We supply wear parts to shops that drill small holes by electrical discharge (EDM).
We need an electrode guide: the piece that hangs in a holder just above the work and steadies the turning, live metal tube that burns the hole.

1. We need 10,000 a year, for round tube of 2.8 mm, 0 to -0.02 mm.
2. It must fit existing holders. These have a 6 H7 bore, open at the top, for the trade's 9 mm long shank, and a flat underside. A flat-point M4 side screw, 2.5 mm across its point, sits 5.2 mm above the underside and is tightened to as much as 1 N·m.
3. The operator changes guides by hand, also after many clampings. A guide must not drop as soon as the screw slackens.
4. Below the holder it may be at most 24 mm long and 10 mm across, to get in beside fixtures.
5. The tube turns at up to 300 rpm and slides up to 350 mm, with water as the only lubricant. It may have at most 0.05 mm of play on the diameter, and lean at most 0.15 degrees from the shank's axis.
6. The tube's tip may arrive 0.5 mm off the axis and must thread itself through, with the generator off.
7. A stubbed tip pushes down with 20 N, and a bowed tube presses sideways with 5 N. Nothing may loosen or break.
8. The tube carries pulses of about 100 V and 30 A. None may reach the holder through the guide. Any metal in the guide must stay at least 0.25 mm from the running tube.
9. It works in deionised water and must not rust. Water and sludge inside need a way out, and the operator must be able to rinse the inside with a 1 bar nozzle without taking anything apart.
10. The maker is a specialist in EDM wear parts. It can hold ±0.002 mm on ground diameters, but cannot lap or hone bores under 3 mm.

The designer's answer:

**What the tube and the holder ask for**

The tube needs a close, insulating, wear-resistant bearing. The holder needs a tough shank that takes a screw. At 1 N·m and a torque factor of 0.2, the M4 screw presses with 1 / (0.2 × 0.004) = 1,250 N. That is far more than the tube's 5 N sideways or 20 N downward, so the screw sizes the shank and the tube sizes the bores.

**Design decisions**

1. **Ceramic touches the tube, steel touches the holder.** A bare steel bore would carry the pulses straight into the holder. A guide made wholly of ceramic would insulate, but the screw would bear on a brittle shank. I use a stainless steel body with zirconia inserts.

2. **Two short bores, far apart.** The loosest case is a 2.825 mm bore on a 2.780 mm tube, which is 0.045 mm of play. A single bore would have to be 0.045 / tan 0.15° = 17 mm long to limit the lean, about six diameters of hard ceramic to size without honing. Two short rings do the same with about 4 mm of straight bore in all. With the barrel 21 mm long and the shank 9 mm, the outer ends of the straight bores lie 28.7 mm apart. Play then allows 0.045 / 28.7, or 0.09 degrees.

3. **A passage that stays clear of the tube.** Between the rings the steel is bored to 3.5 mm, 0.35 mm a side from a centred tube. A 3.3 mm passage would leave 0.25 mm a side before any play, so it would miss the limit. A 4 mm passage would thin the wall under the screw from 1 mm to 0.75 mm.

4. **The screw gets its own seat.** The shank has two lands of 5.994 mm with a 5.5 mm waist between them.
   - The waist's flat is about 3 mm long, enough for the 2.5 mm screw point.
   - The screw presses between the lands, so it pushes both against the far side of the holder's bore and the guide cannot tilt.
   - A burr raised on the waist has about 0.25 mm of depth before it reaches the holder's bore.
   - The end land catches on a slackened screw. With M4's 0.7 mm pitch, the guide comes free after about a third of a turn.

5. **The upper ring stays above the screw.** Its pocket is 2.2 mm deep and stops where the waist's flat begins, so the full 1 mm wall lies under the screw. The ring is 4.5 mm across, against 5 mm at the nose. A 5 mm pocket here would leave only about 0.26 mm of steel at the root of the waist's upper flank; 4.5 mm leaves 0.51 mm. The price is two different rings.

6. **A shoulder that seats flat.** The 8 mm barrel gives a shoulder around the 6 mm bore. A relief groove at its root, also 5.5 mm across, has an R0.2 corner that ends at 5.9 mm, inside the holder's bore, so the corner cannot hold the shoulder off. In the groove the tube's 5 N gives 5 × 21 = 105 N·mm, over a section modulus of 13.7 mm³: about 8 MPa.

7. **Both cones face the spindle.** Each ring has a 90 degree entry cone opening to 4.2 mm, which catches a 2.8 mm tip up to 0.7 mm off the axis. The lower cone is wider than the 3.5 mm passage, so a tip sliding down the wall meets no ledge. Exit chamfers and R0.2 blends keep sharp ceramic edges off the tube.

8. **Press fits, no adhesive.** A glue gap could let a ring sit off centre. The rings are 0.01 mm over their pockets, and both sides are ground to ±0.002 mm, so the interference is 0.006 to 0.014 mm. With ordinary H6/h6 limits a ring could be 0.006 mm loose. Feeding pushes the upper ring onto its floor but the lower ring outward, so the lower fit does the holding. At the least interference I estimate 55 MPa of contact pressure: 55 × π × 5 × 3.5 × 0.15 = about 450 N, against 20 N.

9. **Bores sized before pressing.** The fit closes a bore by 0.002 to 0.008 mm. The lower bore is finished to 2.823 to 2.827 mm, which gives 2.815 to 2.825 mm once pressed in. The upper bore is finished 0.003 mm smaller, to 2.820 to 2.824 mm, which gives 2.812 to 2.822 mm. At the lower bore's size, the screw at full torque would widen its play to 0.052 mm, past the limit of 0.05 mm.

10. **One side hole for drainage and rinsing.** It is 1 mm across, through one wall, 8.8 mm from the nose. That puts it 12.2 mm below the holder, within reach of a nozzle, and clear of both rings.

**Making**

- **Body:** stainless steel 303, because it cuts freely at 10,000 a year.
  - It is turned from cold-drawn bar in two collet set-ups. The sloped waist flanks let the tool follow the profile.
  - The passage is piloted and peck drilled at 3.3 mm from the nose only, 30 / 3.3 = 9 diameters, so no step forms where two holes would meet.
  - The side hole is drilled next. Reaming the passage to 3.5 mm then takes off its burr.
  - After tumbling, the lands and the upper pocket are ground in one holding. The nose pocket is then ground with the body held by its lands, which keeps them on one axis. Passivating adds no thickness to the fits.
- **Rings:** zirconia powder, pressed in a die and fired.
  - This asks for short shapes without undercuts, and for a flat land beside the cone.
  - Fired sizes stray by about 1%, so stock is left in the bore and outside.
  - Diamond pins size the bore, and the outside is ground on a mandrel in that bore. Rubber-bonded diamond points polish bore and cone. No lapping or honing is needed.
- **Bought parts:** none. The holder and its screw belong to the machine.

**Assembly**

1. Wash the pieces, reject cracked rings and sort the rest by size.
2. Press the lower ring into the nose, cone first, to the floor. It ends 0.1 mm inside the steel rim, which guards it from knocks.
3. Press the upper ring into the shank, cone outward, to the floor.
4. Try each bore with its own go and no-go pins. Gauge the end land, which swells by about 0.005 mm and is ground that much smaller beforehand, then check run-out and insulation.
5. Clean and pack singly.

**Check against the brief**

1. Volume: not shown yet. Tube: met before clamping; free turning at full torque is to be tested (see 5). Turning and die pressing suit 10,000 a year, but the hours to grind and polish 20,000 rings are still to be worked out with the maker. The smallest bore clears the largest tube by 0.015 mm in the lower ring and by 0.012 mm in the upper.
2. Holder: fit met, strength not shown yet. The lands are 5.988 to 6.000 mm, the shank is 9 mm long, and the screw lands on the waist's flat. Strength at full torque is to be tested (see below), and the 1 mm wall under the screw still needs its own sum; if it yields, the waist must be thicker.
3. Changing by hand: the end land retains a slack guide. Free removal after many clampings is to be tested.
4. Room: met, 21 mm long and 8 mm across below the holder, against 24 and 10 mm.
5. Play: met by calculation, 0.045 mm at most in the lower ring and 0.042 mm in the upper before clamping. At full torque the upper bore goes oval and widens one way by about the 0.007 mm that it closes the other: 0.042 + 0.007 = 0.049 mm. This leaves as little as 0.005 mm across the narrow way, so play and free turning are to be tested at full torque. Lean: met if run-out is held. Bores 0.005 mm off centre in opposite directions add 0.02 degrees, for 0.11 in all. Wear over the 350 mm strokes is to be tested.
6. Threading: met, 0.7 mm off the axis against 0.5 mm.
7. Tube loads: met by calculation, 450 N of hold on the lower ring against 20 N, and 8 MPa in the neck against the 400 MPa yield I assume for the body. The screw's point under the end land keeps the guide itself in the holder.
8. Insulation: the distance is met, about 0.33 mm to steel with the tube at the side of its bore, against 0.25 mm. Leakage through water and sludge in the passage is to be tested.
9. Rust and rinsing: to be tested. Grade 303 resists corrosion less well than 304. About 4 mm of passage below the side hole stays wet until the tube is withdrawn. If the body rusts it must change to 304, and if sludge settles the side hole must move down.
10. Maker's limits: met. The closest sizes, on bores, rings and pockets, are held to ±0.002 mm, and no bore is lapped or honed.

**Weak spots**

- At full torque I estimate that the screw closes the upper bore by 0.007 mm, more than half of its least play of 0.012 mm, and puts about 400 MPa of tension into the upper ring, less at least 150 MPa of compression from the fit. This needs a clamping test.
- At the tightest upper fit the steel around the pocket reaches about 375 MPa of hoop tension, which together with the contact pressure slightly passes the 400 MPa yield I assume for drawn bar. The pocket may give slightly, so this stays open: before release the upper ring's 0.01 mm oversize must come down or the bar's yield go up, and push-out is to be tested there.
- The lower ring relies on its press fit alone.

design.py (build123d, millimetres) builds the pieces and their assembly, and ends with product, the parts list, where each made piece names the folder of its shop programs. Its other words: bodies: what moves as one, the first standing still; joins: how the copies of a body hold; order: each copy with the way it comes from, and how far; part_of: the larger machine; yearly: how many are made in a year; spec: the ratings, loads, sizes and flows of such a product; tolerances: datums, sizes and fits that matter, by piece.

FILE: design.py
"""Ceramic guide for the 2.8 mm tube electrode of a small-hole EDM drill."""
from math import cos, radians, sin, tan

from build123d import *


# Body, along z from the nose toward the spindle
LENGTH = 30
BARREL_D = 8
HOLDER_D, SHANK_L = 6, 9  # trade-standard 6 x 9 EDM guide shank, h7 in the holder's H7 bore
SHANK_PLAY = 0.006  # lands ground to the middle of h7
SHANK_D = HOLDER_D - SHANK_PLAY
BARREL_L = LENGTH - SHANK_L
NOSE_D, NOSE_L = 6.4, 1
EDGE = 0.25  # chamfer at the shoulder and at the shank's end
MOUTH = 0.2
END_LAND = 1.7
WAIST_D, WAIST_L = 5.5, 4.2  # seat of the holder's side screw
FLANK_L = 0.5
WAIST_R = 0.5  # blends the flanks into the seat
RELIEF_L = 0.8  # as deep as the waist, so that the shoulder seats flat
RELIEF_R = 0.2
WAIST_TOP = LENGTH - END_LAND
WAIST_FOOT = WAIST_TOP - WAIST_L
RELIEF_TOP = BARREL_L + RELIEF_L
SHANK_STEPS = [  # (diameter, z) from the end land to the shoulder
    (SHANK_D, WAIST_TOP), (WAIST_D, WAIST_TOP - FLANK_L),
    (WAIST_D, WAIST_FOOT + FLANK_L), (SHANK_D, WAIST_FOOT),
    (SHANK_D, RELIEF_TOP), (WAIST_D, RELIEF_TOP - FLANK_L),
    (WAIST_D, BARREL_L),
]
PASSAGE_D = 3.5  # keeps the steel clear of the live electrode
SIDE_HOLE_D, SIDE_HOLE_Z = 1, 8.8
MID_WALL = (BARREL_D + PASSAGE_D) / 4

# Inserts, each pressed to its pocket's floor with its entry cone toward the spindle
ELECTRODE_D = 2.8  # standard round EDM tube electrode, 0 to -0.02
BORE_PLAY = 0.015  # the trade's clearance for fine-hole work
SQUEEZE = 0.008  # the press fit closes the bore by this at most
BORE_D = ELECTRODE_D + BORE_PLAY + SQUEEZE  # before pressing; diamond-sized and polished, not lapped
UPPER_BORE_D = BORE_D - 0.003  # the holder's screw widens this bore one way
BORE_LIMITS = [0, 0.004]
PRESS = 0.01  # interference on the diameter
SEAT_LIMITS = [-0.002, 0.002]  # pocket and insert, both ground
LOWER_D = 5
LOWER_L = 4
RECESS = 0.1  # the steel rim guards the ceramic
LOWER_DEPTH = LOWER_L + RECESS
UPPER_D = 4.5
UPPER_DEPTH = END_LAND + FLANK_L  # leaves the full wall under the screw's seat
UPPER_L = UPPER_DEPTH - MOUTH  # the pocket's mouth leads on into the cone
CONE_D, CONE_ANGLE = 4.2, 90
EXIT_EDGE = 0.15  # chamfer where the electrode leaves the bore
BLEND_R = 0.2  # at both ends of the bore
INSERT_EDGE = 0.05
LEAD_L, LEAD_ANGLE = 0.4, 20  # on the end that goes in first

AXIS_Z = BARREL_D / 2
ROLL = 32


def make_body():
    with BuildPart() as body:
        with BuildSketch(Plane.XZ) as section:
            Polygon((0, 0), (NOSE_D / 2, 0), (BARREL_D / 2, NOSE_L), (BARREL_D / 2, BARREL_L),
                    *[(d / 2, z) for d, z in reversed(SHANK_STEPS)],
                    (SHANK_D / 2, LENGTH), (0, LENGTH), align=None)
            seat = section.vertices().group_by(Axis.X)[1].sort_by(Axis.Y)[-2:]
            fillet(seat, WAIST_R)
            shoulder = section.vertices().group_by(Axis.Y)[2].sort_by(Axis.X)
            end = section.vertices().group_by(Axis.Y)[-1].sort_by(Axis.X)
            chamfer([shoulder[-1], end[-1]], EDGE)
            fillet(shoulder[0], RELIEF_R)
        revolve(axis=Axis.Z)
        # Passage, with a pocket at each end
        for face, d, depth in ((-Plane.XY, LOWER_D, LOWER_DEPTH), (Plane.XY.offset(LENGTH), UPPER_D, UPPER_DEPTH)):
            with Locations(face):
                CounterBoreHole(PASSAGE_D / 2, d / 2, depth)
                CounterSinkHole(d / 2, d / 2 + MOUTH, depth, 90)
        # Side hole, through one wall
        with BuildSketch(Plane.XZ):
            with Locations((0, SIDE_HOLE_Z)):
                Circle(SIDE_HOLE_D / 2)
        extrude(amount=BARREL_D, mode=Mode.SUBTRACT)
    return body.part


def guide_ring(pocket_d, length, lead_on_top, stock=0, bore_d=BORE_D):
    """A ceramic bearing ring for a pocket, with its entry cone on top; stock is left in the bore and outside."""
    r = (pocket_d + PRESS) / 2 + stock
    bore_r, cone_r, exit_l = bore_d / 2 - stock, CONE_D / 2, EXIT_EDGE + stock
    cone_l = (cone_r - bore_r) / tan(radians(CONE_ANGLE / 2))
    lead, edge = (LEAD_L * tan(radians(LEAD_ANGLE)), LEAD_L), (INSERT_EDGE, INSERT_EDGE)
    (foot_w, foot_l), (top_w, top_l) = (edge, lead) if lead_on_top else (lead, edge)
    with BuildPart() as ring:
        with BuildSketch(Plane.XZ) as section:
            Polygon((bore_r + exit_l, 0), (r - foot_w, 0), (r, foot_l), (r, length - top_l), (r - top_w, length),
                    (cone_r, length), (bore_r, length - cone_l), (bore_r, exit_l), align=None)
            fillet(section.vertices().group_by(Axis.X)[0], BLEND_R)
        revolve(axis=Axis.Z)
    return ring.part


def make_lower_insert():
    return guide_ring(LOWER_D, LOWER_L, lead_on_top=True)


def make_upper_insert():
    return guide_ring(UPPER_D, UPPER_L, lead_on_top=False, bore_d=UPPER_BORE_D)


def ring_limits(pocket_d, length, bore_d=BORE_D):
    """Limits of an insert's seat and bore before it is pressed in."""
    seat = [(pocket_d + PRESS) / 2, 0, length / 2]
    return {"datums": [seat],
            "features": [{"at": seat, "size": SEAT_LIMITS},
                         {"at": [bore_d / 2, 0, length / 2], "size": BORE_LIMITS, "ra": 0.1}]}


if __name__ == "__main__":
    lying = Location((0, 0, AXIS_Z), (-90, 0, ROLL))
    assembly = Compound(children=[
        lying * make_body(),  # Body-1
        lying * Location((0, 0, RECESS)) * make_lower_insert(),  # Lower insert-1
        lying * Location((0, 0, LENGTH - UPPER_DEPTH)) * make_upper_insert(),  # Upper insert-1
    ])

product = {
    "name": "EDM drill ceramic electrode guide, 2.8 mm",
    "yearly": 10000,
    "part_of": "small-hole EDM drilling machine",
    "pieces": {
        "Body": {"folder": "body", "material": "stainless steel 303", "finish": "stainless steel"},
        "Lower insert": {"folder": "lower_insert", "material": "ceramic ZrO2", "finish": "white ceramic"},
        "Upper insert": {"folder": "upper_insert", "material": "ceramic ZrO2", "finish": "white ceramic"},
    },
    "bodies": {"guide": ["Body-1", "Lower insert-1", "Upper insert-1"]},
    "joins": [["Lower insert-1", "Body-1", "press"], ["Upper insert-1", "Body-1", "press"]],
    "order": [
        {"put": ["Body-1"]},
        {"put": ["Lower insert-1"], "from": [0, -1, 0], "travel": 2 * LOWER_L},
        {"put": ["Upper insert-1"], "from": [0, 1, 0], "travel": 2 * UPPER_L},
    ],
    "tolerances": {
        "Body": {"datums": [[BARREL_D / 2 - 2 * EDGE, 0, BARREL_L], [LOWER_D / 2, 0, LOWER_DEPTH / 2]], "features": [
            {"at": [LOWER_D / 2, 0, LOWER_DEPTH / 2], "size": SEAT_LIMITS},
            {"at": [UPPER_D / 2, 0, LENGTH - UPPER_DEPTH / 2], "size": SEAT_LIMITS},
            *[{"at": [SHANK_D / 2, 0, z], "size": [-SHANK_PLAY, SHANK_PLAY]}  # both lands, with the inserts in
              for z in ((RELIEF_TOP + WAIST_FOOT) / 2, LENGTH - END_LAND / 2)],
        ]},
        "Lower insert": ring_limits(LOWER_D, LOWER_L),
        "Upper insert": ring_limits(UPPER_D, UPPER_L, UPPER_BORE_D),
    },
    "spec": {
        "size": [BARREL_D, LENGTH, BARREL_D],
        "grams": 8,
        "mates": [
            ["Body-1", "EDM guide shank 6 x 9", [0, BARREL_L, AXIS_Z], [0, 1, 0]],
            ["Lower insert-1", "EDM electrode bore 2.8"],
            ["Upper insert-1", "EDM electrode bore 2.8"],
        ],
        "loads": [  # the holder's M4 screw at 1 N m on the waist; the electrode stubs on either cone, or bows sideways
            {"on": "Body-1", "newtons": 1250, "way": [0, 0, -1], "at": [0, WAIST_FOOT + WAIST_L / 2, AXIS_Z + WAIST_D / 2]},
            {"on": "Lower insert-1", "newtons": 20, "way": [0, -1, 0]},
            {"on": "Upper insert-1", "newtons": 20, "way": [0, -1, 0]},
            {"on": "Lower insert-1", "newtons": 5, "way": [0, 0, -1]},
        ],
        "flows": [{  # cleaning only: a rinse nozzle held on the side hole, electrode out; at work the water runs inside the tube
            "of": "water", "bar": 1, "bore": SIDE_HOLE_D,
            "in": [MID_WALL * sin(radians(ROLL)), SIDE_HOLE_Z, AXIS_Z + MID_WALL * cos(radians(ROLL))],
            "out": [0, MOUTH, AXIS_Z],
        }],
    },
}
